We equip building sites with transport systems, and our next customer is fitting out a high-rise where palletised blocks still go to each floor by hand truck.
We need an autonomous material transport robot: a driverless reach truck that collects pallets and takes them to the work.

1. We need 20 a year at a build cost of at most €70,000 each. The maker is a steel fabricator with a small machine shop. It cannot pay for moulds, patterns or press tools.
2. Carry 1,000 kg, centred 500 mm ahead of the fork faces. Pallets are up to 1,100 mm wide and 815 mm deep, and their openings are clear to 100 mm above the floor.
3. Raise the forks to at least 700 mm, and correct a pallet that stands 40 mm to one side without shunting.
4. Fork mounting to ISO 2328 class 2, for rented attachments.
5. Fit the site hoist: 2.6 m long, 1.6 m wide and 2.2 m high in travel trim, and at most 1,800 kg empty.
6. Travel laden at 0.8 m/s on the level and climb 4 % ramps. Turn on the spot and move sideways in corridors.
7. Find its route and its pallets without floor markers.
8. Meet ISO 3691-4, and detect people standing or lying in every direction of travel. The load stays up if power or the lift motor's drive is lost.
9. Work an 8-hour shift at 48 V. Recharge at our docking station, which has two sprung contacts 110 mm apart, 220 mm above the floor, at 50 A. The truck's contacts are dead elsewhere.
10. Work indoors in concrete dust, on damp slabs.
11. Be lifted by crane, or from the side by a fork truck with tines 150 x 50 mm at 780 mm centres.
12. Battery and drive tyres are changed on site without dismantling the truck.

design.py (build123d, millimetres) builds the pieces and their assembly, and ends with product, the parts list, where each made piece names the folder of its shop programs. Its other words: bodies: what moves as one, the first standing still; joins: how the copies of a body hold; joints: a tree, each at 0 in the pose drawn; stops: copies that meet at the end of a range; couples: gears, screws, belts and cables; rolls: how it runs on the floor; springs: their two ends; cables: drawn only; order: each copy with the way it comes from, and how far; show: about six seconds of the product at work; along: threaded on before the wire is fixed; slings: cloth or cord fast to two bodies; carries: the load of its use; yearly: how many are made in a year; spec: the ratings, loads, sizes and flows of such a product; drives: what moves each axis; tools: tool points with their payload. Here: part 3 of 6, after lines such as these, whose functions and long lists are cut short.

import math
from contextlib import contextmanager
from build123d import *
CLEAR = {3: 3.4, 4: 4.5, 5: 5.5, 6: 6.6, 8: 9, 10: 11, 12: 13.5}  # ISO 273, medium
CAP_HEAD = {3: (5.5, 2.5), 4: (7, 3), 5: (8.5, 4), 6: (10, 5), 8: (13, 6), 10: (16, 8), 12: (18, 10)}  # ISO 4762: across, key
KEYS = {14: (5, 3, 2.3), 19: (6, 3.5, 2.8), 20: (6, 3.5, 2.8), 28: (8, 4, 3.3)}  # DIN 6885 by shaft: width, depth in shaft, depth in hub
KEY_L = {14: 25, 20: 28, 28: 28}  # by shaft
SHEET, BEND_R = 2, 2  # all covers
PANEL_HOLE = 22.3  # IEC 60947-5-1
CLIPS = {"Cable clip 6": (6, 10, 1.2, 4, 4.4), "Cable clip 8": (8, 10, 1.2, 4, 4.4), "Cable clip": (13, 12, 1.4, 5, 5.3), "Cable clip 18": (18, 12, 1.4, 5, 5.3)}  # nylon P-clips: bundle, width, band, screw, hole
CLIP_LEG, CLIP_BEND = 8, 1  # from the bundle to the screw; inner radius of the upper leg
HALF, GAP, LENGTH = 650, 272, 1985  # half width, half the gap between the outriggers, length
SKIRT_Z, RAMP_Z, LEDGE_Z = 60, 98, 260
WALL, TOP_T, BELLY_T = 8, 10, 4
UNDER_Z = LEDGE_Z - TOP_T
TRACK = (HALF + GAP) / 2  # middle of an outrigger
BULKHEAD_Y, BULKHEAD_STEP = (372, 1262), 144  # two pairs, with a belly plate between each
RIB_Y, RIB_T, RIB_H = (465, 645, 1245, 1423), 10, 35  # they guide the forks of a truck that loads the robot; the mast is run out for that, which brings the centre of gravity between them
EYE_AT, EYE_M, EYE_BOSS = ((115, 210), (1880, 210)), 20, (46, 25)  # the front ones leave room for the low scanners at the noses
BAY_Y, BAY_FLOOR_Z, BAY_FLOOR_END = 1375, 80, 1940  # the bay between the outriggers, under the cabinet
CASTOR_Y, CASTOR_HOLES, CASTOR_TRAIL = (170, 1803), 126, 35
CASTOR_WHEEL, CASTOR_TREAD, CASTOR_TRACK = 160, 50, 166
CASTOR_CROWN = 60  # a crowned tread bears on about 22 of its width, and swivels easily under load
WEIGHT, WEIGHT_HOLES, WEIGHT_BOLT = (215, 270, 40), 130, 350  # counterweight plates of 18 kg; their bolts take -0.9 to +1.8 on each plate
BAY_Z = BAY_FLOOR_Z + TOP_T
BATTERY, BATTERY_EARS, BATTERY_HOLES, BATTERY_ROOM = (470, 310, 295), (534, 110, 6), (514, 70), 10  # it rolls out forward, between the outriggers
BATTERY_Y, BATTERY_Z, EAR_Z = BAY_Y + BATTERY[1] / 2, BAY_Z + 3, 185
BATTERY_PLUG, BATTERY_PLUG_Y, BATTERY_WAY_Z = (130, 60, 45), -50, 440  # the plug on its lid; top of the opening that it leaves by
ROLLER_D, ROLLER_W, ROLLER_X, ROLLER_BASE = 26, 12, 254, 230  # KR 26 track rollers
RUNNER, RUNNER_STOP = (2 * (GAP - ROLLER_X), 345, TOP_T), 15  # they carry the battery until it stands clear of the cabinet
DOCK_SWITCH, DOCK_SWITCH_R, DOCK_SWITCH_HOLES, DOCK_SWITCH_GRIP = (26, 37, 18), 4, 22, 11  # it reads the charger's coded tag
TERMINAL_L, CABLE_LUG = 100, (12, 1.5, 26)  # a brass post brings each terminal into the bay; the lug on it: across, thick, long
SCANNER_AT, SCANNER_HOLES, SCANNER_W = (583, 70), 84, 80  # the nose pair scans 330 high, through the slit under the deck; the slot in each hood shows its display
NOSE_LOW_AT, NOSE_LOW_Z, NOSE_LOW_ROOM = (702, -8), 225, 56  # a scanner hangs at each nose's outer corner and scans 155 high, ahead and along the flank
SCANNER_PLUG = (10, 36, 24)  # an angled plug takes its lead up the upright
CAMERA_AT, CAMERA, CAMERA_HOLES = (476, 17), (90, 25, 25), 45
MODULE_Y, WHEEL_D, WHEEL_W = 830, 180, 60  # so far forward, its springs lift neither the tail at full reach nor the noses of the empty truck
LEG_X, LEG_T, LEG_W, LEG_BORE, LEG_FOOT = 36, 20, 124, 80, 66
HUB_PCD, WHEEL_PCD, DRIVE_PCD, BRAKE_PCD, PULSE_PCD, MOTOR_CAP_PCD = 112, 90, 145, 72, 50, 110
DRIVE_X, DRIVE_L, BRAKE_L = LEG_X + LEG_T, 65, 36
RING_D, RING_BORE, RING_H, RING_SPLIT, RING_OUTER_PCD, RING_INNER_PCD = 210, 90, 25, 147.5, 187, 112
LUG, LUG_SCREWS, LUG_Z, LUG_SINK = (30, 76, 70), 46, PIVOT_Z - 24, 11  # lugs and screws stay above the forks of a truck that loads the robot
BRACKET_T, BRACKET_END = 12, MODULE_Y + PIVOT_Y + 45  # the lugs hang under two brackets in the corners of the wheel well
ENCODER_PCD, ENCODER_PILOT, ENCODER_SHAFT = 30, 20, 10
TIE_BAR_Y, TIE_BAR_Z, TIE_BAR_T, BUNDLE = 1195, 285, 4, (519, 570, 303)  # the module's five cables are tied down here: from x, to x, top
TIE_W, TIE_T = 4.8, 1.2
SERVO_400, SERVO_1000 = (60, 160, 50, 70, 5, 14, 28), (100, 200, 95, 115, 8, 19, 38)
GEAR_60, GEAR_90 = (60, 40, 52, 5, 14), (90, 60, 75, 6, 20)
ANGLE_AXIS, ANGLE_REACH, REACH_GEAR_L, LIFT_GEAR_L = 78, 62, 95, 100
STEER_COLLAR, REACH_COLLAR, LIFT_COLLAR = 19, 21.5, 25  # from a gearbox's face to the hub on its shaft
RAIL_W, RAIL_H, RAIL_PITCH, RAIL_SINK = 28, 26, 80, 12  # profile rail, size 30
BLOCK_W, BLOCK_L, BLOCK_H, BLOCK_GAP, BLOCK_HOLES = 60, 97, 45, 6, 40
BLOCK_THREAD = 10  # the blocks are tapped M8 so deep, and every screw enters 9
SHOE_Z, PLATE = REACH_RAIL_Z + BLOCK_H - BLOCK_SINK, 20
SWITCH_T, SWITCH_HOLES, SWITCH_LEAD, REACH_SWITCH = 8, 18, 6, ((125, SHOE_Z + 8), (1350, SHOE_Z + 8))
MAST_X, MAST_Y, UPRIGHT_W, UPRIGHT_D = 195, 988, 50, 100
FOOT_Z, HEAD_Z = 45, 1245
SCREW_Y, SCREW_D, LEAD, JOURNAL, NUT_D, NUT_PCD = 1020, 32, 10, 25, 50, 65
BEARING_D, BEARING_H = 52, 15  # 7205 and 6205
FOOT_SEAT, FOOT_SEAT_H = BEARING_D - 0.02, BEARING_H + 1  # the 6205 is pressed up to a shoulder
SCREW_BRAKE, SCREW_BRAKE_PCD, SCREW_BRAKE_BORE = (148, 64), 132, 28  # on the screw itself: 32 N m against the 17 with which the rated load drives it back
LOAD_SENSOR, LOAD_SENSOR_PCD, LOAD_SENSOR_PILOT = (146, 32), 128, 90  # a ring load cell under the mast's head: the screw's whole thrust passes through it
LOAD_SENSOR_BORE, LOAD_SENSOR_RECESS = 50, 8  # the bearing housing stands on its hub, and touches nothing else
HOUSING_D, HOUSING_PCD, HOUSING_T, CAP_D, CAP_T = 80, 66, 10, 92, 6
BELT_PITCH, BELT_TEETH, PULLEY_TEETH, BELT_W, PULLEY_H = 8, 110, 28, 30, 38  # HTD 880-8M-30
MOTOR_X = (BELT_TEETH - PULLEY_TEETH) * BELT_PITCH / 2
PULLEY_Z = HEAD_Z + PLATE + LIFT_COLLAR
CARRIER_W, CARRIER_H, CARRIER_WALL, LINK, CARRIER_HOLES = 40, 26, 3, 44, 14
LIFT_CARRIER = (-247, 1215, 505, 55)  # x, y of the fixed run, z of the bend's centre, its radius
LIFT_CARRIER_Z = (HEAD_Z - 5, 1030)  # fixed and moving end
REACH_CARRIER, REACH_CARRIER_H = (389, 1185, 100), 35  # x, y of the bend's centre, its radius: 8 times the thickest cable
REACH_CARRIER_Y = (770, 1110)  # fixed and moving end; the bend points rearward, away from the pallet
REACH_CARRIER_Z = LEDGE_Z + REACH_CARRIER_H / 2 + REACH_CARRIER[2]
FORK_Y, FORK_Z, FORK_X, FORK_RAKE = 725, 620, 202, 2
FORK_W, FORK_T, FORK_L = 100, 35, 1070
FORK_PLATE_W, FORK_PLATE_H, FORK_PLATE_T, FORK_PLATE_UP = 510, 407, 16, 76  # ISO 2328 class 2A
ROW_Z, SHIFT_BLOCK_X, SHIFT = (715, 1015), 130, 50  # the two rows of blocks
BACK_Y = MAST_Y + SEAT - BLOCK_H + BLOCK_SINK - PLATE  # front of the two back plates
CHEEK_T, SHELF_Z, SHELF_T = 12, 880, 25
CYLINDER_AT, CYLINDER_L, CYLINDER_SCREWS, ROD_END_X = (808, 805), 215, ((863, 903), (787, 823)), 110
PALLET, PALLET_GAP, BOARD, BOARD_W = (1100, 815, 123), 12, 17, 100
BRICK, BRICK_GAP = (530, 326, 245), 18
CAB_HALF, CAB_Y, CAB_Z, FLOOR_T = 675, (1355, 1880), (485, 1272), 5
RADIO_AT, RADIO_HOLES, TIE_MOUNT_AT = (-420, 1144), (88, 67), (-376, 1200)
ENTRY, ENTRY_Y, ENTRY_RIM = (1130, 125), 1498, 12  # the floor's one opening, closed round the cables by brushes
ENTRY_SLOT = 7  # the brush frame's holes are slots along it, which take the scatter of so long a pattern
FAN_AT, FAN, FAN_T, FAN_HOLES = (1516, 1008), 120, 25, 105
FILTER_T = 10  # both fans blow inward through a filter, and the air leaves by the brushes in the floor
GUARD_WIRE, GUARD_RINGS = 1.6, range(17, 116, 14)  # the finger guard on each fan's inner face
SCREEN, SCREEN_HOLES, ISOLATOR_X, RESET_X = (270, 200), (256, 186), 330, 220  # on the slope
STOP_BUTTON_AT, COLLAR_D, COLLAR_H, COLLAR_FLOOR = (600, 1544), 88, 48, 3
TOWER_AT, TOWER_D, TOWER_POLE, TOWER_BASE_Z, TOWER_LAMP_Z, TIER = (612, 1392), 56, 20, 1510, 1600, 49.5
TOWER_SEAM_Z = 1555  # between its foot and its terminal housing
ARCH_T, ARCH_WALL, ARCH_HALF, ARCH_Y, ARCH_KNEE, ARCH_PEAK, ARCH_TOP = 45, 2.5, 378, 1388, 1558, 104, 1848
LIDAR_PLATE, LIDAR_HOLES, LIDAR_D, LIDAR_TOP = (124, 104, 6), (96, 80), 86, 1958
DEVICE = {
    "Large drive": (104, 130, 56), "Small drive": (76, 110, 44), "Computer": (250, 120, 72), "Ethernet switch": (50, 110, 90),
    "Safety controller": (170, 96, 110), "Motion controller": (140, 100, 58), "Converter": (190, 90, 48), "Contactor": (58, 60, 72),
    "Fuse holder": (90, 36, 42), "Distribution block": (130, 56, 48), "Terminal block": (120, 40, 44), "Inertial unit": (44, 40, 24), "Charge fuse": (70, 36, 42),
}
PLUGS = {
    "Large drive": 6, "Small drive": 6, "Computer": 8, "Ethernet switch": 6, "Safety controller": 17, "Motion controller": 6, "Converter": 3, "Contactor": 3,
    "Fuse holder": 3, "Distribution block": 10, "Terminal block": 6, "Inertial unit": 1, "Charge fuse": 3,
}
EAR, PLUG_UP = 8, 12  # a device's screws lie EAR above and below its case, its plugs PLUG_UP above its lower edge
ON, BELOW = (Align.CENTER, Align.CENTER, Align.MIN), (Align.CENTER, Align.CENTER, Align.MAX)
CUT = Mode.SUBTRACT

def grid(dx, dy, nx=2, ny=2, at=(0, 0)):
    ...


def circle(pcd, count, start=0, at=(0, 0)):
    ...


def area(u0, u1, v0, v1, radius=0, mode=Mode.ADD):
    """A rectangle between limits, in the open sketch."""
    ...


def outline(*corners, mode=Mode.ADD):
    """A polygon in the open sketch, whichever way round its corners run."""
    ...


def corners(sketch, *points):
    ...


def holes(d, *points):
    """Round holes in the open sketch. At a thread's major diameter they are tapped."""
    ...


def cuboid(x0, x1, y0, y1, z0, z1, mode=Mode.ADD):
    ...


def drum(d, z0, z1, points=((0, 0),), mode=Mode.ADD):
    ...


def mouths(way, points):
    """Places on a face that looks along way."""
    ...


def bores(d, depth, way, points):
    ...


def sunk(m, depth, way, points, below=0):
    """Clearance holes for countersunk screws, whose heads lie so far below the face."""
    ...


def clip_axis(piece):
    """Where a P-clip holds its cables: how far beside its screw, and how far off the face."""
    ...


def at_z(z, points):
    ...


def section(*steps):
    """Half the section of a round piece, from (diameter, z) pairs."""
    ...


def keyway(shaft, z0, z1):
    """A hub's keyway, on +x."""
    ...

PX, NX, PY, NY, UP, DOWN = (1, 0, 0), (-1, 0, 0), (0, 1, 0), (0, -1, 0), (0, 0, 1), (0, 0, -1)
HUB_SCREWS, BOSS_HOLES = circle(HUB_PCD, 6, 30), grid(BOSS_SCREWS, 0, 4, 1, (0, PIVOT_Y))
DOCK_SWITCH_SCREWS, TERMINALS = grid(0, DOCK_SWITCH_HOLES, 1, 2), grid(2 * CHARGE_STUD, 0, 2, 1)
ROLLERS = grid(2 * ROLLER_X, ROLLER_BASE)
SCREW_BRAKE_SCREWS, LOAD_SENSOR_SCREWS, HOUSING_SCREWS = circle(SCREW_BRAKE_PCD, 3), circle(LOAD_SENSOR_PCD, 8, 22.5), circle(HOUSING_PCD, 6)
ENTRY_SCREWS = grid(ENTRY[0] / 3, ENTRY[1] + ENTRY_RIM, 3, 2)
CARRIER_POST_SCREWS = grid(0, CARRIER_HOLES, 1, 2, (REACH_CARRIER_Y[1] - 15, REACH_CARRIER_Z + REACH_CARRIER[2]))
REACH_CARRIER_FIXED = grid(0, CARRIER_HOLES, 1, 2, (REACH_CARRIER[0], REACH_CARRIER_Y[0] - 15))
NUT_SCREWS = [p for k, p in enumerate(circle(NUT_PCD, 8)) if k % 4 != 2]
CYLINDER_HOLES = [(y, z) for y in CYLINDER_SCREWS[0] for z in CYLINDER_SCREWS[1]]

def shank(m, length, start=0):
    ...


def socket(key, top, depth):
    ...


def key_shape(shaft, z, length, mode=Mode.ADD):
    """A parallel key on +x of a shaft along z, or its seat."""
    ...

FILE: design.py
def make_slewing_inner_ring():
    with BuildPart() as inner:
        revolve(section((RING_BORE, 0), (RING_SPLIT, 0), (RING_SPLIT, 7.5), (RING_SPLIT + 10, 12.5), (RING_SPLIT, 17.5), (RING_SPLIT, RING_H), (RING_BORE, RING_H)))
        drum(8, 0, RING_H, circle(RING_INNER_PCD, 12, 15), CUT)
    return inner.part


def rail_section(play):
    w, n, h = RAIL_W / 2 + play, 10.25 + play, RAIL_H
    half = [(w, -play), (w, 0.45 * h), (n, 0.58 * h), (n, 0.68 * h), (w, 0.8 * h), (w, 0.95 * h + play), (w - 0.05 * h, h + play)]
    with BuildSketch(Plane.YZ) as shape:
        outline(*half, *[(-u, v) for u, v in half[::-1]])
    return shape.sketch


def make_rail(length, count):
    with BuildPart() as rail:
        extrude(rail_section(0), length / 2, both=True)
        with Locations(*at_z(RAIL_H, grid(RAIL_PITCH, 0, count, 1))):
            CounterBoreHole(CLEAR[8] / 2, 7, RAIL_SINK)
    return rail.part


def make_rail_block():
    with BuildPart() as block:
        cuboid(-35, 35, -BLOCK_W / 2, BLOCK_W / 2, BLOCK_GAP, BLOCK_H)
        cuboid(-BLOCK_L / 2, BLOCK_L / 2, 1 - BLOCK_W / 2, BLOCK_W / 2 - 1, BLOCK_GAP, BLOCK_H - 2)
        extrude(rail_section(0.05), BLOCK_L / 2, both=True, mode=CUT)
        bores(8, BLOCK_THREAD, UP, at_z(BLOCK_H, grid(BLOCK_HOLES, BLOCK_HOLES)))
    return block.part


SCREW_FOOT, FLOAT = FOOT_Z + FOOT_SEAT_H - BEARING_H, 2.5  # underside of the foot bearing; the journal slides so far each way in it, so that it never takes the load
SCREW_START, SCREW_KEY_Z = FOOT_Z + PLATE + SCREW_BRAKE[1] + 6, FOOT_Z + PLATE + 24  # where the thread begins; the brake's key
SCREW_TOP = PULLEY_Z + PULLEY_H - 0.5


def make_ball_screw():
    low, shoulder = SCREW_FOOT - FLOAT, SCREW_FOOT + BEARING_H + FLOAT
    with BuildPart() as screw:
        revolve(section((0, low - 4), (JOURNAL, low - 4), (JOURNAL, low - 1.3), (23.9, low - 1.3), (23.9, low), (JOURNAL, low), (JOURNAL, shoulder),
                        (SCREW_BRAKE_BORE, shoulder), (SCREW_BRAKE_BORE, SCREW_START), (SCREW_D, SCREW_START), (SCREW_D, HEAD_Z),
                        (JOURNAL, HEAD_Z), (JOURNAL, PULLEY_Z), (GEAR_90[4], PULLEY_Z), (GEAR_90[4], SCREW_TOP), (0, SCREW_TOP)))
        key_shape(GEAR_90[4], PULLEY_Z + PULLEY_H / 2, 28, CUT)
        key_shape(SCREW_BRAKE_BORE, SCREW_KEY_Z, KEY_L[SCREW_BRAKE_BORE], CUT)
        bores(5, 14, UP, [(0, 0, SCREW_TOP)])
    return screw.part


def make_ball_nut():
    with BuildPart() as nut:
        with BuildSketch():
            Circle(40)
            Rectangle(80, 62, mode=Mode.INTERSECT)
            holes(CLEAR[8], *NUT_SCREWS)
        extrude(amount=-12)
        drum(NUT_D - 0.04, 0, 78)
        drum(SCREW_D, -12, 78, mode=CUT)
    return nut.part


def make_screw_brake():
    """Flange, dust ring and coil body; it stands on z = 0."""
    d, h = SCREW_BRAKE
    with BuildPart() as brake:
        revolve(section((52, 0), (d, 0), (d, h - 2), (d - 4, h), (36, h), (36, 40), (46, 40), (46, 19.1), (118, 19.1), (118, 9), (52, 9)))
        drum(CLEAR[6], 0, h, SCREW_BRAKE_SCREWS, CUT)
    return brake.part


def make_screw_brake_disc():
    bore = SCREW_BRAKE_BORE
    with BuildPart() as disc:
        revolve(section((bore, 9.1), (115, 9.1), (115, 19), (44, 19), (44, 39), (bore, 39)))
        keyway(bore, 9, 39)
    return disc.part


PULLEY_R = PULLEY_TEETH * BELT_PITCH / (2 * math.pi) - 0.686  # over the teeth


def make_pulley():
    with BuildPart() as pulley:
        with BuildSketch(Plane.XY.offset(2)):
            Circle(PULLEY_R)
            with PolarLocations(PULLEY_R - 0.6, PULLEY_TEETH):
                Circle(2.9, mode=CUT)
        extrude(amount=PULLEY_H - 4)
        drum(2 * PULLEY_R + 7, 0, 2)
        drum(2 * PULLEY_R + 7, PULLEY_H - 2, PULLEY_H)
        drum(GEAR_90[4], 0, PULLEY_H, mode=CUT)
        keyway(GEAR_90[4], 0, PULLEY_H)
    return pulley.part


def make_belt():
    # its teeth are left out
    with BuildPart() as belt:
        with BuildSketch():
            with Locations((MOTOR_X / 2, 0)):
                SlotCenterToCenter(MOTOR_X, 2 * PULLEY_R + 4.5)
                SlotCenterToCenter(MOTOR_X, 2 * PULLEY_R, mode=CUT)
        extrude(amount=BELT_W / 2, both=True)
    return belt.part


# ---------------------------------------------------------------- bought: motors and gearboxes; the flange lies on z = 0, the shaft points up
def servo_plug(servo):
    """Where the cable enters: on +x, near the back."""
    return (servo[0] / 2 + 18, 0, 42 - servo[1])


def make_servo(servo):
    side, length, pilot, pcd, m, shaft, _ = servo
    notch = pcd / 2 / math.sqrt(2) - CAP_HEAD[m][0] / 2 - 1
    with BuildPart() as motor:
        with BuildSketch():
            RectangleRounded(side, side, side / 12)
            holes(CLEAR[m], *circle(pcd, 4, 45))
        extrude(amount=-8)
        with BuildSketch(Plane.XY.offset(-8)):
            RectangleRounded(side, 2 * notch, 2)
            RectangleRounded(2 * notch, side, 2)
        extrude(amount=32 - length)
        drum(side - 8, -length, 24 - length)  # encoder cap
        drum(pilot - 0.04, 0, 3)
        x, _, z = servo_plug(servo)
        cuboid(side / 2 - 1, x, -12, 12, z - 12, z + 12)
        revolve(section((0, 3), (shaft + 0.1, 3), (shaft + 0.1, -14), (0.6 * side, -14), (0.6 * side, 38 - length), (shaft + 0.1, 38 - length), (shaft + 0.1, 22 - length), (0, 22 - length)), mode=CUT)
    return motor.part


def make_servo_rotor(servo):
    side, length, _, _, _, shaft, reach = servo
    with BuildPart() as rotor:
        revolve(section((0, reach), (shaft, reach), (shaft, -14.1), (0.6 * side - 1, -14.1), (0.6 * side - 1, 66 - length), (shaft, 66 - length), (shaft, 44 - length),
                        (0.6 * side - 1, 44 - length), (0.6 * side - 1, 38.1 - length), (shaft, 38.1 - length), (shaft, 23 - length), (0, 23 - length)))
        key_shape(shaft, reach / 2 + 3, reach - 10)
    return rotor.part


def gearbox_nose(gear, depth):
    """Pilot, threads, and the room of the planet carrier."""
    d, pilot, pcd, m, shaft = gear
    drum(pilot - 0.04, 0, 3)
    bores(m, 14, UP, at_z(0, circle(pcd, 4, 45)))
    drum(shaft + 6.1, -18, 3, mode=CUT)
    drum(0.7 * d + 0.1, -depth, -18, mode=CUT)


def gearbox_adapter(servo):
    """The motor's flange: its face looks along +z, on z = 0."""
    side, _, pilot, pcd, m, shaft, _ = servo
    with BuildPart() as adapter:
        with BuildSketch():
            RectangleRounded(side + 2, side + 2, side / 12)
        extrude(amount=-31)
        bores(pilot, 3.5, UP, [(0, 0, 0)])
        bores(m, 16, UP, at_z(0, circle(pcd, 4, 45)))
        drum(shaft + 12.1, -31, 0, mode=CUT)
        drum(shaft + 18.1, -26.1, -19.9, mode=CUT)
    return adapter.part


def sun_end(servo):
    """How far the input hub reaches from the motor's flange."""
    return servo[6] + 12


def make_gearbox(gear, servo, length):
    with BuildPart() as case:
        drum(gear[0], 31 - length, 0)
        gearbox_nose(gear, length - sun_end(servo) - 0.9)
        drum(servo[5] + 12.1, 31 - length, sun_end(servo) + 1 - length, mode=CUT)
        add(Pos(0, 0, -length) * Rot(180, 0, 0) * gearbox_adapter(servo))
    return case.part


def make_angle_gearbox():
    with BuildPart() as case:
        drum(GEAR_60[0], -ANGLE_AXIS, 0)
        cuboid(-31, 31, -31, ANGLE_REACH - 31, -ANGLE_AXIS - 31, 31 - ANGLE_AXIS)
        gearbox_nose(GEAR_60, ANGLE_AXIS + 13.1)
        bores(SERVO_400[5] + 12.1, ANGLE_REACH - 31, PY, [(0, ANGLE_REACH - 31, -ANGLE_AXIS)])
        add(Pos(0, ANGLE_REACH, -ANGLE_AXIS) * Rot(-90, 0, 0) * gearbox_adapter(SERVO_400))
    return case.part


def make_gearbox_output(gear, collar, hub, depth):
    d, _, _, _, shaft = gear
    top = collar + hub - 0.5
    with BuildPart() as output:
        revolve(section((0, top), (shaft, top), (shaft, collar), (shaft + 6, collar), (shaft + 6, -18.1), (0.7 * d, -18.1), (0.7 * d, -depth), (12.2, -depth), (12.2, 10 - depth), (0, 10 - depth)))
        key_shape(shaft, collar + hub / 2, KEY_L[shaft], CUT)
        bores(5, 14, UP, [(0, 0, top)])
    return output.part


def make_gearbox_input(servo, length, sun=True):
    """The sun shaft with its keyed hub, placed like the motor."""
    shaft, reach = servo[5:]
    with BuildPart() as hub:
        drum(shaft + 12, 4, length)
        drum(shaft + 18, 20, 26)  # its bearing
        if sun:
            drum(12, length, length + 10)
        drum(shaft, 4, reach + 1, mode=CUT)
        keyway(shaft, 4, reach + 1)
    return hub.part


# the wheel drive lies along z, with the wheel's middle on z = 0
HUB_D, HUB_FACE = 130, -22

def make_hub_gearbox():
    with BuildPart() as case:
        revolve(section((31.1, -7), (96, -7), (96, 22), (HUB_D - 2, 22), (HUB_D - 2, LEG_X), (LEG_BORE - 0.04, LEG_X), (LEG_BORE - 0.04, LEG_X + 9), (31.1, LEG_X + 9)))
        drum(37.1, DRIVE_X - 26.1, DRIVE_X - 19.9, mode=CUT)
        bores(8, 12, UP, at_z(LEG_X, HUB_SCREWS))
    return case.part


def make_hub_output():
    with BuildPart() as hub:
        revolve(section((0, HUB_FACE), (HUB_D, HUB_FACE), (HUB_D, 21.9), (96.1, 21.9), (96.1, -7.1), (12.2, -7.1), (12.2, -17), (0, -17)))
        bores(8, 13.5, DOWN, at_z(HUB_FACE, circle(WHEEL_PCD, 6)))
    return hub.part


def make_wheel_centre():
    half = WHEEL_W / 2
    with BuildPart() as centre:
        revolve(section((50, -half), (WHEEL_D - 30, -half), (WHEEL_D - 30, half), (HUB_D + 2, half), (HUB_D + 0.05, half - 1), (HUB_D + 0.05, HUB_FACE), (50, HUB_FACE)))
        drum(CLEAR[8], -half, HUB_FACE, circle(WHEEL_PCD, 6), CUT)
    return centre.part


def tread(d, width, bore):
    with BuildPart() as tyre:
        revolve(section((bore, -width / 2), (d - 6, -width / 2), (d, 3 - width / 2), (d, width / 2 - 3), (d - 6, width / 2), (bore, width / 2)))
    return tyre.part


SERVO_FLAT = (126, DRIVE_L, LEG_BORE, DRIVE_PCD, 8, 19, 34)
DRIVE_PLUG = (0, SERVO_FLAT[0] / 2 + 16, -DRIVE_L / 2 - 5)


def make_drive_motor():
    side, length, pilot, pcd, m, shaft, _ = SERVO_FLAT
    with BuildPart() as motor:
        with BuildSketch():
            RectangleRounded(side, side, 10)
            holes(CLEAR[m], *circle(pcd, 4, 45))
        extrude(amount=-10)
        drum(side - 2, -length, -10)
        drum(pilot - 0.04, 0, 4)
        cuboid(-14, 14, side / 2 - 6, DRIVE_PLUG[1], DRIVE_PLUG[2] - 14, DRIVE_PLUG[2] + 14)
        revolve(section((0, 4), (shaft + 0.1, 4), (shaft + 0.1, -14), (76, -14), (76, 14 - length), (14.1, 14 - length), (14.1, -length), (0, -length)), mode=CUT)
        bores(4, 11, DOWN, at_z(-length, circle(BRAKE_PCD, 3) + circle(MOTOR_CAP_PCD, 3, 270)))
    return motor.part


def make_drive_rotor():
    _, length, _, _, _, shaft, reach = SERVO_FLAT
    end = -length - BRAKE_L
    with BuildPart() as rotor:
        revolve(section((0, reach), (shaft, reach), (shaft, -14.1), (75, -14.1), (75, 14.1 - length), (14, 14.1 - length), (14, end + 2), (8, end + 2), (8, end - 8), (0, end - 8)))
        key_shape(shaft, reach / 2 + 3, reach - 10)
        key_shape(14, -length - 10, 16)
    return rotor.part


def make_brake():
    with BuildPart() as brake:
        revolve(section((28, 6.1), (87, 6.1), (87, 11), (80, 11), (80, 11.4), (87, 11.4), (87, BRAKE_L), (16, BRAKE_L), (16, 22), (28, 22)))
        drum(8, 0, 6.1, circle(BRAKE_PCD, 3, 180))
        drum(CLEAR[4], 0, BRAKE_L, circle(BRAKE_PCD, 3, 180), CUT)
        bores(3, 8, UP, at_z(BRAKE_L, circle(PULSE_PCD, 2, 90)))
    return brake.part


def make_brake_disc():
    with BuildPart() as disc:
        revolve(section((14, 0.1), (62, 0.1), (62, 6), (25, 6), (25, 19), (14, 19)))
        keyway(14, 0, 19)
    return disc.part


def make_pulse_encoder():
    with BuildPart() as encoder:
        with BuildSketch():
            SlotCenterToCenter(PULSE_PCD, 10, rotation=90)
            holes(CLEAR[3], *circle(PULSE_PCD, 2, 90))
        extrude(amount=3)
        drum(40, 0, 13)
        drum(9, 0, 9, mode=CUT)
    return encoder.part


CAP_GLAND = (62, 24)  # from the axis, and from the motor


def make_motor_cap():
    """It shuts in brake and encoder; their leads leave by the gland on -y."""
    with BuildPart() as cap:  # its O-ring is left out
        revolve(section((92, 0), (122, 0), (122, 4), (96, 4), (96, 44), (94, 45), (50, 45), (48, 52), (0, 52), (0, 50), (44, 50), (44, 43), (92, 43)))
        with Locations(*mouths(NY, [(0, -46.5, CAP_GLAND[1])])):
            Cylinder(11, CAP_GLAND[0] - 46.5, align=ON)
        bores(5, 20, NY, [(0, -CAP_GLAND[0], z) for z, _ in grid(10, 0, 2, 1, (CAP_GLAND[1], 0))])
        drum(CLEAR[4], 0, 4, circle(MOTOR_CAP_PCD, 3, 90), CUT)
    return cap.part


def make_angle_encoder():
    with BuildPart() as encoder:
        revolve(section((10.1, 8), (ENCODER_PILOT - 0.04, 8), (ENCODER_PILOT - 0.04, 0), (38, 0), (38, -40), (35, -42), (0, -42), (0, -20), (16.1, -20), (16.1, -14), (10.1, -14)))
        bores(3, 8, UP, at_z(0, circle(ENCODER_PCD, 3, 270)))
    return encoder.part


def make_encoder_shaft():
    end = STEER_COLLAR + 22
    with BuildPart() as shaft:
        revolve(section((0, end), (9.98, end), (9.98, -14.1), (16, -14.1), (16, -19.9), (0, -19.9)))
        cuboid(4.5, 6, -5, 5, end - 12, end, CUT)
    return shaft.part


CYLINDER_X = CHEEK_T / 2 - MAST_X  # the face that it is screwed to
PISTON_X = CYLINDER_X + 130


def make_shift_cylinder():
    (y, z), x = CYLINDER_AT, CYLINDER_X
    with BuildPart() as case:
        cuboid(x, x + 34, y - 24, BACK_Y - 10, z - 28, z + 28)  # belt housing
        cuboid(x, x + CYLINDER_L, y - 23, y + 23, z - 23, z + 23)
        cuboid(x, x + 150, y + 44, y + 102, z - 26, z + 26)  # motor
        bores(20.1, 40, PX, [(x + CYLINDER_L, y, z)])
        bores(34.1, 2 * SHIFT + 20, PX, [(PISTON_X + SHIFT + 10, y, z)])
        bores(8, 14, NX, [(x, u, v) for u, v in CYLINDER_HOLES])
    return case.part


def make_shift_rod():
    with BuildPart() as rod:
        revolve(section((0, PISTON_X - 10), (34, PISTON_X - 10), (34, PISTON_X + 10), (20, PISTON_X + 10), (20, ROD_END_X), (0, ROD_END_X)))
        bores(12, 24, UP, [(0, 0, ROD_END_X)])
    return rod.part


# castor: the top of its plate on z = 0, the wheels trail toward -y
CASTOR_AXLE = CASTOR_WHEEL / 2 - UNDER_Z


def make_castor_plate():
    with BuildPart() as plate:
        with BuildSketch():
            RectangleRounded(CASTOR_HOLES + 30, CASTOR_HOLES + 30, 14)
            holes(10, *grid(CASTOR_HOLES, CASTOR_HOLES))
        extrude(amount=-16)
        revolve(section((100.1, -16), (146, -16), (146, -44), (100.1, -44), (100.1, -36), (112.1, -30), (100.1, -24)))
    return plate.part


def make_castor_body():
    half = (CASTOR_TRACK - CASTOR_TREAD) / 2
    with BuildPart() as body:
        revolve(section((0, -16.1), (100, -16.1), (100, -24), (112, -30), (100, -36), (100, -44.1), (140, -44.1), (140, -58), (0, -58)))
        with BuildSketch(Plane.YZ):
            outline((-52, -58), (44, -58), (28 - CASTOR_TRAIL, CASTOR_AXLE - 10), (-30 - CASTOR_TRAIL, CASTOR_AXLE))
            with Locations((-CASTOR_TRAIL, CASTOR_AXLE)):
                Circle(32)
        extrude(amount=half - 12, both=True)
        with Locations(Pos(0, -CASTOR_TRAIL, CASTOR_AXLE) * Rot(0, 90, 0)):
            out = half + CASTOR_TREAD
            for d, reach in ((40, half - 0.1), (24.95, out)):
                Cylinder(d / 2, 2 * reach)
            drum(40, out - 6.9, out)
            drum(40, 6.9 - out, -out)
    return body.part


def make_castor_wheel():
    """Its outer face looks along +z."""
    half = CASTOR_TREAD / 2
    with BuildPart() as wheel:
        revolve(section((25, -half), (CASTOR_WHEEL - 26, -half), (CASTOR_WHEEL - 26, half), (CASTOR_WHEEL - 40, half), (CASTOR_WHEEL - 44, half - 7), (25, half - 7)))
        with PolarLocations(44, 6):
            Cylinder(7, CASTOR_TREAD, mode=CUT)
    return wheel.part


def make_castor_tyre():
    r, seat, half = CASTOR_WHEEL / 2, CASTOR_WHEEL / 2 - 13, CASTOR_TREAD / 2
    edge = r - CASTOR_CROWN + math.sqrt(CASTOR_CROWN ** 2 - half ** 2)
    with BuildPart() as tyre:
        with BuildSketch(Plane.XZ):
            with BuildLine():
                Polyline((edge, half), (seat, half), (seat, -half), (edge, -half))
                ThreePointArc((edge, -half), (r, 0), (edge, half))
            make_face()
        revolve()
    return tyre.part


def make_fork():
    """Origin in the heel, on the blade's top. The tip stands 37 higher than the heel, and sinks 7 under the rated load."""
    rise = math.tan(math.radians(FORK_RAKE))
    low, top, back = FORK_PLATE_UP - FORK_T, FORK_PLATE_UP - FORK_T + FORK_PLATE_H, FORK_T + FORK_PLATE_T + 0.5
    tip, taper = FORK_L * rise, 0.45 * FORK_L
    with BuildPart() as fork:
        with BuildSketch(Plane.YZ) as side:
            outline((0, 0), (-FORK_L + 40, tip - 40 * rise), (-FORK_L, tip - 4), (-FORK_L, tip - 10), (-taper, taper * rise - FORK_T), (FORK_T, -FORK_T), (FORK_T, top), (back, top), (back, top - 13),
                    (back + 15, top - 13), (back + 15, top + 22), (0, top + 22))
            fillet(corners(side, (0, 0)), 10)
            fillet(corners(side, (FORK_T, -FORK_T)), 40)
            outline((FORK_T - 1, low - 18), (back + 15, low - 18), (back + 15, low + 13), (back, low + 13), (back, low - 0.5), (FORK_T - 1, low - 0.5))
        extrude(amount=FORK_W / 2, both=True)
        with BuildSketch(Plane.XY.offset(-FORK_T)):
            for s in (-1, 1):
                outline((s * FORK_W / 2, 90 - FORK_L), (s * FORK_W / 2, -FORK_L), (s * 25, -FORK_L))
        extrude(amount=3 * FORK_T, mode=CUT)
        bores(CLEAR[8], 22, UP, [(0, FORK_T + FORK_PLATE_T / 2, top + 22)])
    return fork.part


def carrier(radius, first, second, height=CARRIER_H):
    """A cable carrier bent about z at the origin. Its runs go along +x, the first on -y; it stands on z = 0."""
    w, half, t, count = CARRIER_W, height / 2, CARRIER_WALL, round(math.pi * radius / LINK)
    bend = [Rot(0, 0, -180 * (k + 0.5) / count) * Pos(0, -radius) for k in range(count)]
    links = bend + [Pos(x, s * radius) for s, end in ((-1, first), (1, second)) for x in range(LINK // 2, int(end) - 12, LINK)]
    with BuildSketch() as side:
        Circle(radius + half)
        Circle(radius - half, mode=CUT)
        area(0, 2 * radius, -2 * radius, 2 * radius, mode=CUT)
        area(0, first, -radius - half, half - radius)
        area(0, second, radius - half, radius + half)
        with Locations(*[link * Pos(0, s * half) for link in links[count:] for s in (-1, 1)]):
            RegularPolygon(3, 4, mode=CUT)
    with BuildPart() as chain:
        extrude(side.sketch, t)
        extrude(Pos(0, 0, w - t) * side.sketch, t)
        with Locations(*[link * Pos(11 * (k >= count), s * (half - 2), w / 2) for k, link in enumerate(links) for s in (-1, 1)]):
            Box(12, 2.5, w - 2)
        with Locations(*[link * Pos(0, 0, w) for link in links]):
            Cylinder(5, 2, mode=CUT)
    return chain.part


def make_lift_carrier():
    _, _, z, r = LIFT_CARRIER
    ends = [v - z for v in LIFT_CARRIER_Z]
    with BuildPart() as chain:
        add(carrier(r, *ends[::-1]))
        for end, y in zip(ends, (r, -r)):
            cuboid(end - 1, end + 24, y - CARRIER_H / 2, y + CARRIER_H / 2, 0, CARRIER_WALL)
            drum(CLEAR[5], 0, CARRIER_WALL, grid(0, CARRIER_HOLES, 1, 2, (end + 15, y)), CUT)
    return chain.part


SHELF_OUT = -3  # the shelf between the reach carrier's power and signal cables, from its neutral line


def make_reach_carrier():
    _, y, r = REACH_CARRIER
    fixed, moving = [y - v for v in REACH_CARRIER_Y]
    half, w, t = REACH_CARRIER_H / 2, CARRIER_W, CARRIER_WALL
    shelves = [Rot(0, 0, -30 * k) * Pos(0, -r - SHELF_OUT, w / 2) for k in range(7)] + [Pos(x, -r - SHELF_OUT, w / 2) for x in range(2 * LINK, int(fixed), 2 * LINK)]
    with BuildPart() as chain:
        add(carrier(r, fixed, moving, REACH_CARRIER_H))
        with Locations(*shelves):
            Box(10, 1.5, w - 2)
        cuboid(moving - 1, moving + 30, r - half, r + half, w - t, w)
        drum(CLEAR[5], w - t, w, [(y - u, z - REACH_CARRIER_Z) for u, z in CARRIER_POST_SCREWS], CUT)
        cuboid(fixed - 3, fixed + 30, -r - half, t - r - half, 0, w)
        bores(CLEAR[5], t, PY, [(y - v, t - r - half, w / 2) for _, v in REACH_CARRIER_FIXED])
    return chain.part


# ---------------------------------------------------------------- bought: sensors and electrics
def make_scanner_base():
    with BuildPart() as base:
        with BuildSketch():
            RectangleRounded(SCANNER_W, SCANNER_W, 8, rotation=45)
        extrude(amount=27)
        bores(5, 12, DOWN, at_z(0, grid(0, SCANNER_HOLES, 1, 2)))
    return base.part


def make_scanner_head():
    with BuildPart() as head:
        with BuildSketch(Plane.XY.offset(27)):
            RectangleRounded(SCANNER_W, SCANNER_W, 8, rotation=45)
        extrude(amount=28)
        revolve(section((0, 55), (68, 55), (76, 88), (76, 93), (72, 95), (0, 95)))
    return head.part


def make_scanner_plug():
    with BuildPart() as plug:
        Box(*SCANNER_PLUG, align=ON)
        fillet(plug.edges().filter_by(Axis.X), 3)
    return plug.part


def make_depth_camera():
    """It stands on z = 0 and looks along -y."""
    w, d, h = CAMERA
    with BuildPart() as camera:
        with BuildSketch(Plane.XZ):
            with Locations((0, h / 2)):
                SlotOverall(w, h)
        extrude(amount=d / 2, both=True)
        bores(9, 1, NY, [(x, -d / 2, h / 2) for x in (-30, -14, 6, 30)])
        bores(4, 8, DOWN, at_z(0, grid(CAMERA_HOLES, 0, 2, 1)))
        bores(4, 8, PY, [(x, d / 2, h / 2) for x, _ in grid(CAMERA_HOLES, 0, 2, 1)])
    return camera.part


LIDAR_Z = ARCH_TOP + LIDAR_PLATE[2]
LIDAR_WINDOW = (1907 - LIDAR_Z, 1934 - LIDAR_Z)


def make_lidar_base():
    with BuildPart() as base:
        with BuildSketch():
            RectangleRounded(LIDAR_HOLES[0] + 16, LIDAR_HOLES[1] + 16, 8)
            holes(CLEAR[5], *grid(*LIDAR_HOLES))
        extrude(amount=12)
        drum(LIDAR_D, 12, LIDAR_WINDOW[0])
    return base.part


def make_lidar_window():
    with BuildPart() as window:
        drum(LIDAR_D - 2, *LIDAR_WINDOW)
    return window.part


def make_lidar_cap():
    z, top = LIDAR_WINDOW[1], LIDAR_TOP - LIDAR_Z
    with BuildPart() as cap:
        drum(LIDAR_D, z, top)
        with Locations((0, 0, top)):
            with PolarLocations(LIDAR_D / 2 - 8, 24):
                Box(20, 3, 20, mode=CUT)
    return cap.part


def make_tower_pole():
    with BuildPart() as pole:
        top = TOWER_BASE_Z - CAB_Z[1]
        revolve(section((13, -22), (TOWER_POLE, -22), (TOWER_POLE, 0), (32, 0), (32, 8), (TOWER_POLE, 12), (TOWER_POLE, top), (13, top)))
    return pole.part


def make_tower_body():
    base, lamp = TOWER_BASE_Z - CAB_Z[1], TOWER_LAMP_Z - CAB_Z[1]
    with BuildPart() as body:
        revolve(section((0, base), (36, base), (40, base + 32), (TOWER_D, base + 40), (TOWER_D, lamp), (30, lamp), (30, lamp + 4 * TIER - 6), (0, lamp + 4 * TIER - 6)))
        for k in (1, 2, 3, 4):
            drum(TOWER_D - 2, lamp + k * TIER - 8, lamp + k * TIER - 4 * (k == 4))
        seam = TOWER_SEAM_Z - CAB_Z[1]
        revolve(section((TOWER_D + 1, seam - 2), (TOWER_D - 3, seam), (TOWER_D + 1, seam + 2)), mode=CUT)
    return body.part


def make_stop_collar():
    with BuildPart() as collar:
        revolve(section((PANEL_HOLE, 0), (COLLAR_D - 6, 0), (COLLAR_D, COLLAR_H), (COLLAR_D - 6, COLLAR_H), (COLLAR_D - 12, COLLAR_FLOOR), (PANEL_HOLE, COLLAR_FLOOR)))
    return collar.part


def panel_unit(front, height, depth):
    """The body of a unit for a 22 mm hole; the panel's face is z = 0."""
    with BuildPart() as unit:
        revolve(section((0, height), (front - 2, height), (front, height - 1), (front, 0), (22, 0), (22, -16), (20, -16), (20, -depth), (0, -depth)))
    return unit.part


ESTOP_D = 22  # threaded body in the hole
ESTOP_COLLAR = 29.5  # collar diameter
ESTOP_COLLAR_H = 11  # collar height
ESTOP_HEAD = 40  # mushroom head diameter
ESTOP_HEAD_H = 19  # head height
ESTOP_RISE = 39  # head's top above the panel, without a key
ESTOP_TRAVEL = 5  # travel to the latch
ESTOP_KEY_D = 0  # lock barrel in the head, 0 for twist release
ESTOP_PANEL = 2  # panel thickness that it is drawn for
ESTOP_MAX_PANEL = 5  # thickest panel
ESTOP_NUT = 29  # fixing ring diameter
ESTOP_NUT_H = 6  # fixing ring height
ESTOP_DEEP = 47  # depth behind the panel's front, without solder tabs
ESTOP_BLOCK_W = 10  # width of one contact block
ESTOP_BLOCK_L = 38  # length of the contact blocks
ESTOP_BLOCKS = 2  # contact blocks side by side
ESTOP_SCREW = 5.5  # head of a terminal screw, turned from behind (0: solder tabs)
ESTOP_TERM_W = 0  # solder tab's width (0: screw terminals)
ESTOP_TERM_T = 0  # solder tab's thickness
ESTOP_TERM_L = 0  # solder tab's length


def make_estop_body():
    with BuildPart() as body:
        Cylinder(ESTOP_COLLAR / 2, ESTOP_COLLAR_H, align=(Align.CENTER, Align.CENTER, Align.MIN))
        fillet(body.edges().group_by(Axis.Z)[-1], 1.2)
        Cylinder(ESTOP_D / 2, ESTOP_MAX_PANEL + ESTOP_NUT_H + 2, rotation=(180, 0, 0), align=(Align.CENTER, Align.CENTER, Align.MIN))
        with Locations((0, 0, ESTOP_COLLAR_H)):
            Cylinder(0.41 * ESTOP_D + 0.15, 2 * ESTOP_TRAVEL + 2, mode=Mode.SUBTRACT)  # the head's stem slides here
    return body.part


def make_estop_head():
    with BuildPart() as head:
        with Locations((0, 0, ESTOP_RISE - ESTOP_HEAD_H / 2)):
            Cylinder(ESTOP_HEAD / 2, ESTOP_HEAD_H)
        fillet(head.edges().group_by(Axis.Z)[-1], 0.5 * ESTOP_HEAD_H)
        fillet(head.edges().group_by(Axis.Z)[0], 1.5)
        with Locations((0, 0, ESTOP_COLLAR_H - 0.8)):
            Cylinder(0.41 * ESTOP_D, ESTOP_RISE - ESTOP_COLLAR_H - 2, align=(Align.CENTER, Align.CENTER, Align.MIN))
        if ESTOP_KEY_D:
            with Locations((0, 0, ESTOP_RISE - 1)):
                Cylinder(ESTOP_KEY_D / 2, 5, align=(Align.CENTER, Align.CENTER, Align.MIN))
            with Locations((0, 0, ESTOP_RISE + 4)):
                Box(2, 0.55 * ESTOP_KEY_D, 6, mode=Mode.SUBTRACT)  # keyway
        else:
            with BuildSketch(Plane.XY.offset(ESTOP_RISE)):  # arrows that show the way to turn
                for a in (0, 120, 240):
                    SlotArc(CenterArc((0, 0), 0.19 * ESTOP_HEAD, a, 60), 0.035 * ESTOP_HEAD)
                    with Locations(Location((0.19 * ESTOP_HEAD * math.cos(math.radians(a)), 0.19 * ESTOP_HEAD * math.sin(math.radians(a)), 0), (0, 0, a + 30))):
                        RegularPolygon(0.07 * ESTOP_HEAD, 3)
            extrude(amount=-0.7, mode=Mode.SUBTRACT)
    return head.part


def make_estop_nut():
    with BuildPart() as nut:
        with Locations((0, 0, -ESTOP_PANEL - ESTOP_NUT_H / 2)):
            Cylinder(ESTOP_NUT / 2, ESTOP_NUT_H)
            with PolarLocations(ESTOP_NUT / 2, 12):
                Cylinder(0.05 * ESTOP_NUT, ESTOP_NUT_H, mode=Mode.SUBTRACT)
            Cylinder(ESTOP_D / 2, ESTOP_NUT_H, mode=Mode.SUBTRACT)
    return nut.part


def make_estop_contacts():
    top = -ESTOP_MAX_PANEL - ESTOP_NUT_H - 2
    with BuildPart() as contacts:
        with Locations((0, 0, top - 3)):
            Box(ESTOP_COLLAR, ESTOP_COLLAR, 6)  # coupling on the body's end
        fillet(contacts.edges().filter_by(Axis.Z), 2)
        with Locations((0, 0, (top - 6 - ESTOP_DEEP) / 2)):
            with GridLocations(ESTOP_BLOCK_W, 0, ESTOP_BLOCKS, 1):
                Box(ESTOP_BLOCK_W - 0.3, ESTOP_BLOCK_L, ESTOP_DEEP + top - 6)
        if ESTOP_SCREW:
            with GridLocations(ESTOP_BLOCK_W, ESTOP_BLOCK_L, ESTOP_BLOCKS, 2):
                with Locations((0, 0, 8 - ESTOP_DEEP)):
                    Box(4.5, 12, 4.5, mode=Mode.SUBTRACT)  # the wire goes in at the block's end
            with GridLocations(ESTOP_BLOCK_W, ESTOP_BLOCK_L - 10, ESTOP_BLOCKS, 2):
                with Locations((0, 0, -ESTOP_DEEP)):
                    Cylinder(ESTOP_SCREW / 2 + 0.5, 6, mode=Mode.SUBTRACT)
                with Locations((0, 0, 2.2 - ESTOP_DEEP)):
                    Cylinder(ESTOP_SCREW / 2, 2.4)  # terminal screw, sunk
                with Locations((0, 0, 1 - ESTOP_DEEP)):
                    Box(ESTOP_SCREW, 1, 1.6, mode=Mode.SUBTRACT)
        else:
            with Locations((0, 0, -ESTOP_DEEP - ESTOP_TERM_L / 2)):
                with GridLocations(ESTOP_BLOCK_W, ESTOP_BLOCK_L - 1.6 * ESTOP_TERM_W, ESTOP_BLOCKS, 2):
                    Box(ESTOP_TERM_W, ESTOP_TERM_T, ESTOP_TERM_L)
    return contacts.part


ISOLATOR_DEEP, ISOLATOR_POSTS = 70, 34


def make_isolator():
    """It goes through the panel from behind."""
    with BuildPart() as switch:
        with BuildSketch(Plane.XY.offset(-SHEET)):
            RectangleRounded(64, 56, 6)
        extrude(amount=SHEET + 10 - ISOLATOR_DEEP)
        drum(22, -SHEET, 12)
        drum(18, -ISOLATOR_DEEP, 10 - ISOLATOR_DEEP, grid(ISOLATOR_POSTS, 0, 2, 1))
    return switch.part


def make_isolator_handle():
    with BuildPart() as handle:
        revolve(section((22, 0), (58, 0), (58, 15), (54, 17), (0, 17), (0, 14), (22, 14)))
        cuboid(-26, 26, -6, 6, 17, 32)
    return handle.part


def make_screen():
    with BuildPart() as screen:
        with BuildSketch():
            RectangleRounded(*SCREEN, 6)
            holes(CLEAR[4], *grid(*SCREEN_HOLES))
        extrude(amount=6)
        cuboid(-108, 108, -68, 68, 5, 6, CUT)
        with BuildSketch():
            RectangleRounded(SCREEN[0] - 30, SCREEN[1] - 30, 4)
        extrude(amount=-40)
    return screen.part


def make_fan():
    with BuildPart() as fan:
        with BuildSketch():
            RectangleRounded(FAN, FAN, 6)
            holes(FAN - 4, (0, 0))
            holes(CLEAR[4], *grid(FAN_HOLES, FAN_HOLES))
        extrude(amount=FAN_T)
        drum(42, 0, FAN_T - 2)
        with PolarLocations(39, 4, 45):
            Box(42, 5, 2.5, align=ON)
        with Locations((0, 0, 13)):
            with PolarLocations(37, 7):
                Box(36, 26, 1.5, rotation=(35, 0, 0))
    return fan.part


def make_fan_guard():
    with BuildPart() as guard:
        with BuildSketch():
            for d in reversed(GUARD_RINGS):
                Circle(d / 2 + GUARD_WIRE / 2)
                Circle(d / 2 - GUARD_WIRE / 2, mode=CUT)
            for angle in (45, -45):
                Rectangle(math.hypot(FAN_HOLES, FAN_HOLES), 2 * GUARD_WIRE, rotation=angle)
            with Locations(*grid(FAN_HOLES, FAN_HOLES)):
                Circle(CLEAR[4] / 2 + GUARD_WIRE)
            holes(CLEAR[4], *grid(FAN_HOLES, FAN_HOLES))
        extrude(amount=GUARD_WIRE)
    return guard.part


def make_fan_filter():
    with BuildPart() as cassette:
        with BuildSketch():
            RectangleRounded(FAN, FAN, 6)
            holes(CLEAR[4], *grid(FAN_HOLES, FAN_HOLES))
        extrude(amount=FILTER_T)
        drum(FAN - 4, 0, FILTER_T, mode=CUT)  # the mat lies here; it is left out
        with PolarLocations(0, 2, 0, 180):
            Box(FAN - 2, 3, 2, align=ON)
    return cassette.part


def make_cable_entry():
    w, d = ENTRY
    with BuildPart() as entry:  # its two rows of bristles are left out
        with BuildSketch():
            RectangleRounded(w + 2 * ENTRY_RIM, d + 2 * ENTRY_RIM, 4)
            RectangleRounded(w, d, 10, mode=CUT)
            with Locations(*ENTRY_SCREWS):
                SlotOverall(ENTRY_SLOT, CLEAR[4], mode=CUT)
        extrude(amount=6)
    return entry.part


def make_load_sensor():
    """Its rim bears on z = 0; a gauged web joins rim and hub."""
    (d, h), pilot, hub, rim, top = LOAD_SENSOR, LOAD_SENSOR_PILOT - 0.04, HOUSING_D, HOUSING_D + 4, -LOAD_SENSOR_RECESS
    with BuildPart() as sensor:
        revolve(section((LOAD_SENSOR_BORE, top), (hub, top), (hub, top - 3), (rim, top - 3), (rim, 3), (pilot - 1, 3), (pilot, 2.5), (pilot, 0), (d, 0),
                        (d, 1 - h), (d - 2, -h), (110, -h), (110, 8 - h), (hub, 8 - h), (hub, 1 - h), (LOAD_SENSOR_BORE, 1 - h)))
        drum(CLEAR[8], -h, 0, LOAD_SENSOR_SCREWS, CUT)
        bores(6, 14, UP, at_z(top, HOUSING_SCREWS))
    return sensor.part


def make_cable_lug():
    """Its barrel points to -y."""
    w, t, length = CABLE_LUG
    with BuildPart() as lug:
        with BuildSketch():
            Circle(w / 2)
            area(-4, 4, -w - 1, 0)
            holes(6.4, (0, 0))
        extrude(amount=t)
        with Locations(*mouths(NY, [(0, -w, 4)])):
            Cylinder(4.2, length - w, align=ON)
    return lug.part


def make_radio():
    with BuildPart() as radio:
        with BuildSketch():
            RectangleRounded(RADIO_HOLES[0] + 16, RADIO_HOLES[1] + 16, 6)
        extrude(amount=30)
        bores(4, 10, DOWN, at_z(0, grid(*RADIO_HOLES)))
    return radio.part


def make_weight_bolt():
    with BuildPart() as bolt:
        with BuildSketch():
            RegularPolygon(8, 6, major_radius=False)
        extrude(amount=6.4)
        revolve(section((0, 0), *shank(10, WEIGHT_BOLT)))
    return bolt.part


def make_cable_tie():
    """Drawn in (x, z), round the wheel's cables and the tie bar."""
    x0, x1, top = BUNDLE
    with BuildPart() as tie:
        with BuildSketch():
            area(x0 - TIE_T, x1 + TIE_T, TIE_BAR_Z - TIE_T, top + TIE_T, TIE_T)
            area(x0, x1, TIE_BAR_Z, top, mode=CUT)
            area(x1 - 9, x1 - 2, top, top + 5)  # its head
        extrude(amount=TIE_W)
    return tie.part


def make_tie_mount():
    with BuildPart() as mount:
        Box(20, 14, 14, align=ON)
        cuboid(-4, 4, -7, 7, 10, 12, CUT)
        bores(4, 8, DOWN, [(0, 0, 0)])
    return mount.part


def make_end_switch():
    """It senses through its broad face, in which the screws are sunk."""
    with BuildPart() as switch:
        with BuildSketch():
            area(-14, 14, -8, 12, 2)
        extrude(amount=SWITCH_T)
        sunk(4, SWITCH_T, UP, at_z(SWITCH_T, grid(SWITCH_HOLES, 0, 2, 1)))
    return switch.part


def make_dock_switch():
    w, h, t = DOCK_SWITCH
    with BuildPart() as switch:
        with BuildSketch():
            RectangleRounded(w, h, DOCK_SWITCH_R)
            holes(CLEAR[4], *DOCK_SWITCH_SCREWS)
        extrude(amount=t)
        bores(8.5, t - DOCK_SWITCH_GRIP, UP, at_z(t, DOCK_SWITCH_SCREWS))
    return switch.part


def make_device(name):
    """A case on the electrical plate, with two ears, a row of plugs and, on what runs warm, fins."""
    w, h, d = DEVICE[name]
    with BuildPart() as device:
        with BuildSketch():
            RectangleRounded(min(w, 40), h + 4 * EAR - 2, 3)
            holes(CLEAR[4], *grid(0, h + 2 * EAR, 1, 2))
        extrude(amount=3)
        with BuildSketch():
            RectangleRounded(w, h, 3)
        extrude(amount=d - 8)
        with Locations(*at_z(d - 8, grid(w / PLUGS[name], 0, PLUGS[name], 1, (0, PLUG_UP - h / 2)))):
            Box(w / PLUGS[name] - 3, 16, 8, align=ON)
        if h > 80:
            with Locations(*at_z(d - 8, grid(10, 0, int(w // 10) - 1, 1, (0, 14)))):
                Box(2, h - 40, 6, align=ON)
    return device.part


def make_clip_band(piece):
    """The cables run along y above x = 0, and the screw is on +x."""
    (d, w, t, _, hole), (screw_x, zl) = CLIPS[piece], clip_axis(piece)
    r, b, end = (d + t) / 2, CLIP_BEND + t / 2, screw_x + w / 2  # to the middle of the band: the loop, the upper leg's bend
    zu = 1.5 * t + 0.2
    fall = math.asin((zl - zu - b) / (r + b))
    xb = (r + b) * math.cos(fall)
    deg = math.degrees(fall)
    with BuildPart() as band:
        with BuildLine(Plane.XZ) as path:
            Line((end, t / 2), (0, t / 2))
            CenterArc((0, zl), r, -90, -270 - deg)
            CenterArc((xb, zu + b), b, 180 - deg, 90 + deg)
            Line((xb, zu), (end, zu))
        with BuildSketch(Plane(origin=(end, 0, t / 2), x_dir=(0, 1, 0), z_dir=(-1, 0, 0))):
            Rectangle(w, t)
        sweep(path=path.line)
        with Locations((screw_x, 0)):
            Cylinder(hole / 2, 10, mode=Mode.SUBTRACT)
        fillet(band.edges().filter_by(Axis.Z).group_by(Axis.X)[-1], 0.4 * w)  # the legs' rounded ends
    return band.part


BATTERY_LEADS = [(-45, -8), (-15, -8), (15, -8), (45, -8), (-30, 16)]  # on the plug: load minus, charge minus, charge plus, load plus, CAN
ROLLER_Z, ROLLER_FACE = BAY_Z + ROLLER_D / 2 - BATTERY_Z, ROLLER_X - ROLLER_W / 2 - 1  # on the battery's case


def make_battery():
    w, d, h = BATTERY
    with BuildPart() as battery:
        with BuildSketch(Plane.XZ.offset(d / 2)):
            with Locations((0, EAR_Z - BATTERY_Z)):
                RectangleRounded(*BATTERY_EARS[:2], 6)
            holes(CLEAR[8], *grid(*BATTERY_HOLES, at=(0, EAR_Z - BATTERY_Z)))
        extrude(amount=BATTERY_EARS[2])
        with BuildSketch():
            RectangleRounded(w, d, 8)
        extrude(amount=h - 5)
        with BuildSketch(Plane.XY.offset(h - 25)):
            RectangleRounded(w + 4, d + 4, 10)
        extrude(amount=25)
        with BuildSketch(Plane.XZ.offset(d / 2)):  # its handle folds flat
            area(-75, 75, 130, 194, 16)
            area(-62, 62, 143, 181, 6, CUT)
        extrude(amount=10)
        with BuildSketch(Plane.XZ):  # lifting eyes
            with Locations(*grid(w - 120, 0, 2, 1, (0, h + 14))):
                Circle(24)
                Circle(13, mode=CUT)
        extrude(amount=4, both=True)
        for x, y in ROLLERS:
            with Locations(*mouths((x, 0, 0), [(math.copysign(ROLLER_FACE, x), y, ROLLER_Z)])):
                Cylinder(9.5, 20, align=BELOW)
                Cylinder(5, 24, align=BELOW, mode=CUT)
    return battery.part


def make_battery_plug():
    w, d, h = BATTERY_PLUG
    with BuildPart() as plug:
        with BuildSketch():
            RectangleRounded(w, d, 6)
        extrude(amount=h)
        with BuildSketch(Plane.XY.offset(h - 14)):  # grip
            area(-50, 50, -d / 2 - 40, 0, 10)
            area(-40, 40, -d / 2 - 30, -d / 2, 4, CUT)
        extrude(amount=10)
    return plug.part


def make_track_roller():
    # its ring runs on needles round the stud; both are drawn as one
    with BuildPart() as roller:
        revolve(section((0, ROLLER_W + 1), (ROLLER_D, ROLLER_W + 1), (ROLLER_D, 1), (17, 1), (17, 0), *shank(10, 22)))
        socket(5, ROLLER_W + 1, 5)
    return roller.part


# ---------------------------------------------------------------- the load
def make_pallet():
    """The underside of its deck is z = 0, its back edge y = 0."""
    w, d, h = PALLET
    rows = grid(0, (d - BOARD_W) / 2, 1, 3, (0, -d / 2))
    with BuildPart() as pallet:
        with Locations(*grid(0, (d - BOARD_W) / 6, 1, 7, (0, -d / 2))):
            Box(w, BOARD_W, BOARD, align=ON)
        with Locations(*grid((w - BOARD_W) / 2, 0, 3, 1, (0, -d / 2))):
            Box(BOARD_W, d, BOARD, align=BELOW)
        with Locations(*grid((w - BOARD_W) / 2, (d - BOARD_W) / 2, 3, 3, (0, -d / 2))):
            Box(BOARD_W, BOARD_W, h - BOARD, align=BELOW)
        with Locations(*at_z(BOARD - h, rows)):
            Box(w, BOARD_W, 20, align=ON)
    return pallet.part


def make_brick():
    with BuildPart() as brick:
        Box(*BRICK, align=ON)
        chamfer(brick.edges(), 3)
    return brick.part


# ---------------------------------------------------------------- where each copy sits, in the order in which it is put there
AT, BODIES, JOINS, JOINTS, COUPLES, STOPS, DRIVES, WHEELS, SPRINGS, FASTENERS = {}, {"base": []}, [], [], [], [], [], [], [], {}
BENCHES = [[]]  # the order of assembly, and the groups that are being built aside


def place(piece, body, *locations):
    """Sets copies of a piece on a body, and gives their names."""
    known = AT.setdefault(piece, [])
    names = [f"{piece}-{len(known) + k}" for k in range(1, len(locations) + 1)]
    known += locations
    BODIES.setdefault(body, []).extend(names)
    return names


def step(names, way, travel):
    BENCHES[-1].append({"put": list(names), **({"from": [round(v, 4) for v in way], "travel": travel} if BENCHES[-1] else {})})


def fit(piece, body, locations, way=UP, travel=100):
    names = place(piece, body, *locations)
    step(names, way, travel)
    return names


@contextmanager
def aside(name, way, travel, first=()):
    """Builds a group. first: the moves that free it, before it can leave along way."""
    BENCHES.append([])
    yield
    steps = BENCHES.pop()
    BENCHES[-1].append({"group": name, "steps": steps})
    if first:
        BENCHES[-1].append({"put": ["@" + name], "path": [*first, [travel * v for v in way]]})
    else:
        step(["@" + name], way, travel)


def way_of(at, local=UP):
    return tuple((at * Pos(local)).position - at.position)


def screw(kind, m, length, body, way, points, at=Location(), room=20):
    """Screws whose heads bear at these points of the frame at, and come from way. All go in with medium-strength threadlocker."""
    name = f"{kind} screw M{m}x{length}"
    FASTENERS[name] = {"bought": f"{dict(Cap='ISO4762', Button='ISO7380', Sunk='ISO10642', Set='ISO4026')[kind]} M{m}x{length}"}
    return fit(name, body, [at * mouth for mouth in mouths(way, points)], way_of(at, way), length + room)


def join(kind, first, second):
    """Joins the copies in pairs; a single one is joined to each of the others."""
    count = max(len(first), len(second))
    JOINS.extend([a, b, kind] for a, b in zip(first * (count // len(first)), second * (count // len(second))))

def hinge(name, on, moves, at, axis, **more):
    JOINTS.append({"name": name, "type": "hinge", "on": on, "moves": moves, "at": list(at), "axis": list(axis), **more})


def slide(name, on, moves, at, axis, **more):
    JOINTS.append({"name": name, "type": "slide", "on": on, "moves": moves, "at": list(at), "axis": list(axis), **more})


def frame(origin, x, z):
    return Plane(origin=origin, x_dir=x, z_dir=z).location


def lengthwise(s, x, thickness):
    """A plate drawn in (y, z), from x outward on side s."""
    return frame((x if s > 0 else -x - thickness, 0, 0), PY, PX)


def crosswise(y, thickness, x=0, s=1):
    """A plate drawn in (x, z), from y rearward; turned round for s = -1."""
    return frame((x, y + thickness, 0), PX, NY) if s > 0 else frame((x, y, 0), NX, PY)


def level(s, z, thickness):
    """A plate drawn in (x, y) for the far side, turned over for the near one."""
    return Pos(0, 0, z) if s > 0 else Pos(0, 0, z + thickness) * Rot(0, 180, 0)


def both(z, points):
    return [(s * x, y, z) for s in (-1, 1) for x, y in points]


def cable_bush(host, body, point, way, piece="Cable bush"):
    join("press", host, fit(piece, body, mouths(way, [point]), way, 20))


def scanner(body, at, way=UP, more=()):
    step([*place("Scanner base", body, at), *place("Scanner head", body, at), *more], way, 100)


def clips(piece, body, way, leg, points):
    """P-clips on a face that looks along way, with their screws at these points; leg points from the cables to the screw."""
    _, _, band, m, _ = CLIPS[piece]
    fit(piece, body, [frame(Vector(p) - Vector(leg) * clip_axis(piece)[0], leg, way) for p in points], way, 30)
    screw("Button", m, {4: 8, 5: 10}[m], body, way, [Vector(p) + Vector(way) * (2 * band + 0.2) for p in points])


def hub_on_shaft(piece, body, at, gear, collar, hub):
    """Key, pinion or pulley, end washer and screw on a shaft whose frame is at."""
    shaft, length = gear[4], KEY_L[gear[4]]
    key = fit(f"Key {KEYS[shaft][0]}x{length}", body, [at * Pos(0, 0, collar + hub / 2)], way_of(at, PX), 20)
    wheel = piece and fit(piece, body, [at * Pos(0, 0, collar)], way_of(at), 60)
    fit("End washer", body, [at * Pos(0, 0, collar + hub)], way_of(at), 20)
    screw("Cap", 5, 14, body, UP, [(0, 0, collar + hub + 3)], at)
    return key, wheel


def servo_on_gearbox(piece, servo, body, rotor, at):
    """A servo whose flange is the frame at; gives its case and its rotor."""
    names = place(piece, body, at) + place(piece + " rotor", rotor, at)
    step(names, way_of(at, DOWN), 70)
    m = servo[4]
    screw("Cap", m, 20, body, DOWN, at_z(-8 - 2 * (servo is SERVO_FLAT), circle(servo[3], 4, 45)), at, servo[1] if servo is SERVO_1000 else 20)
    return names


# 1. the base is welded (MAG fillets), then its rail beds are milled and it is painted
bay_floor = fit("Bay floor", "base", [Pos(0, 0, BAY_FLOOR_Z)])
bay_wall = fit("Bay wall", "base", [crosswise(BAY_Y, TOP_T)], NY)
join("weld", bay_floor, bay_wall)
inner_plates, side_plates, top_plates = [], [], []
for s in (-1, 1):
    out = (s, 0, 0)
    inner = fit("Inner plate", "base", [lengthwise(s, GAP, WALL)], out)
    join("weld", inner, bay_floor + bay_wall)
    ribs = fit("Bulkhead", "base", [crosswise(y + k * BULKHEAD_STEP, WALL, s * TRACK) for y in BULKHEAD_Y for k in (0, 1)], out)
    nose = fit("Nose plate", "base", [crosswise(0, WALL, s * TRACK, s)], out)
    join("weld", inner, ribs + nose)
    brackets = [name for k in (-s, s) for name in fit("Pivot bracket", "base", [Pos(s * TRACK, 0, 0) * level(k, LUG_Z + LUG[2], BRACKET_T)], PY)]
    join("weld", ribs[1:2], brackets)
    join("weld", inner, brackets[:1])
    join("weld", inner + bay_wall, fit("Battery runner", "base", [Pos(s * ROLLER_X, BAY_Y - RUNNER[1] / 2, BAY_FLOOR_Z)]))
    with aside(f"side plate {s}", out, 100):
        side = fit("Side plate", "base", [lengthwise(s, HALF - WALL, WALL)])
        join("weld", side, fit("Eye boss", "base", mouths((-s, 0, 0), [(s * (HALF - WALL), y, z) for y, z in EYE_AT]), (-s, 0, 0)))
    join("weld", side, ribs + nose + brackets[1:])
    join("weld", side + ribs[2:3], fit("Cable tray", "base", [level(s, SKIRT_Z, BELLY_T)], DOWN))
    top = fit("Top plate", "base", [level(s, UNDER_Z, TOP_T)])
    join("weld", top, inner + side + ribs + nose)
    join("weld", fit("Scanner roof", "base", [level(s, NOSE_LOW_Z, TOP_T)], DOWN), nose + side)
    belly = fit("Belly plate", "base", [Pos(s * TRACK, y + (BULKHEAD_STEP + WALL) / 2, SKIRT_Z) for y in BULKHEAD_Y], DOWN)
    skids = fit("Skid rib", "base", [Pos(s * TRACK, y, SKIRT_Z - RIB_H / 2) for y in RIB_Y], DOWN)
    join("weld", side, belly + skids)
    join("weld", inner, belly + skids)
    inner_plates, side_plates, top_plates = inner_plates + inner, side_plates + side, top_plates + top
tail = fit("Tail plate", "base", [crosswise(LENGTH - WALL, WALL)], PY)
join("weld", tail, inner_plates + side_plates + top_plates)
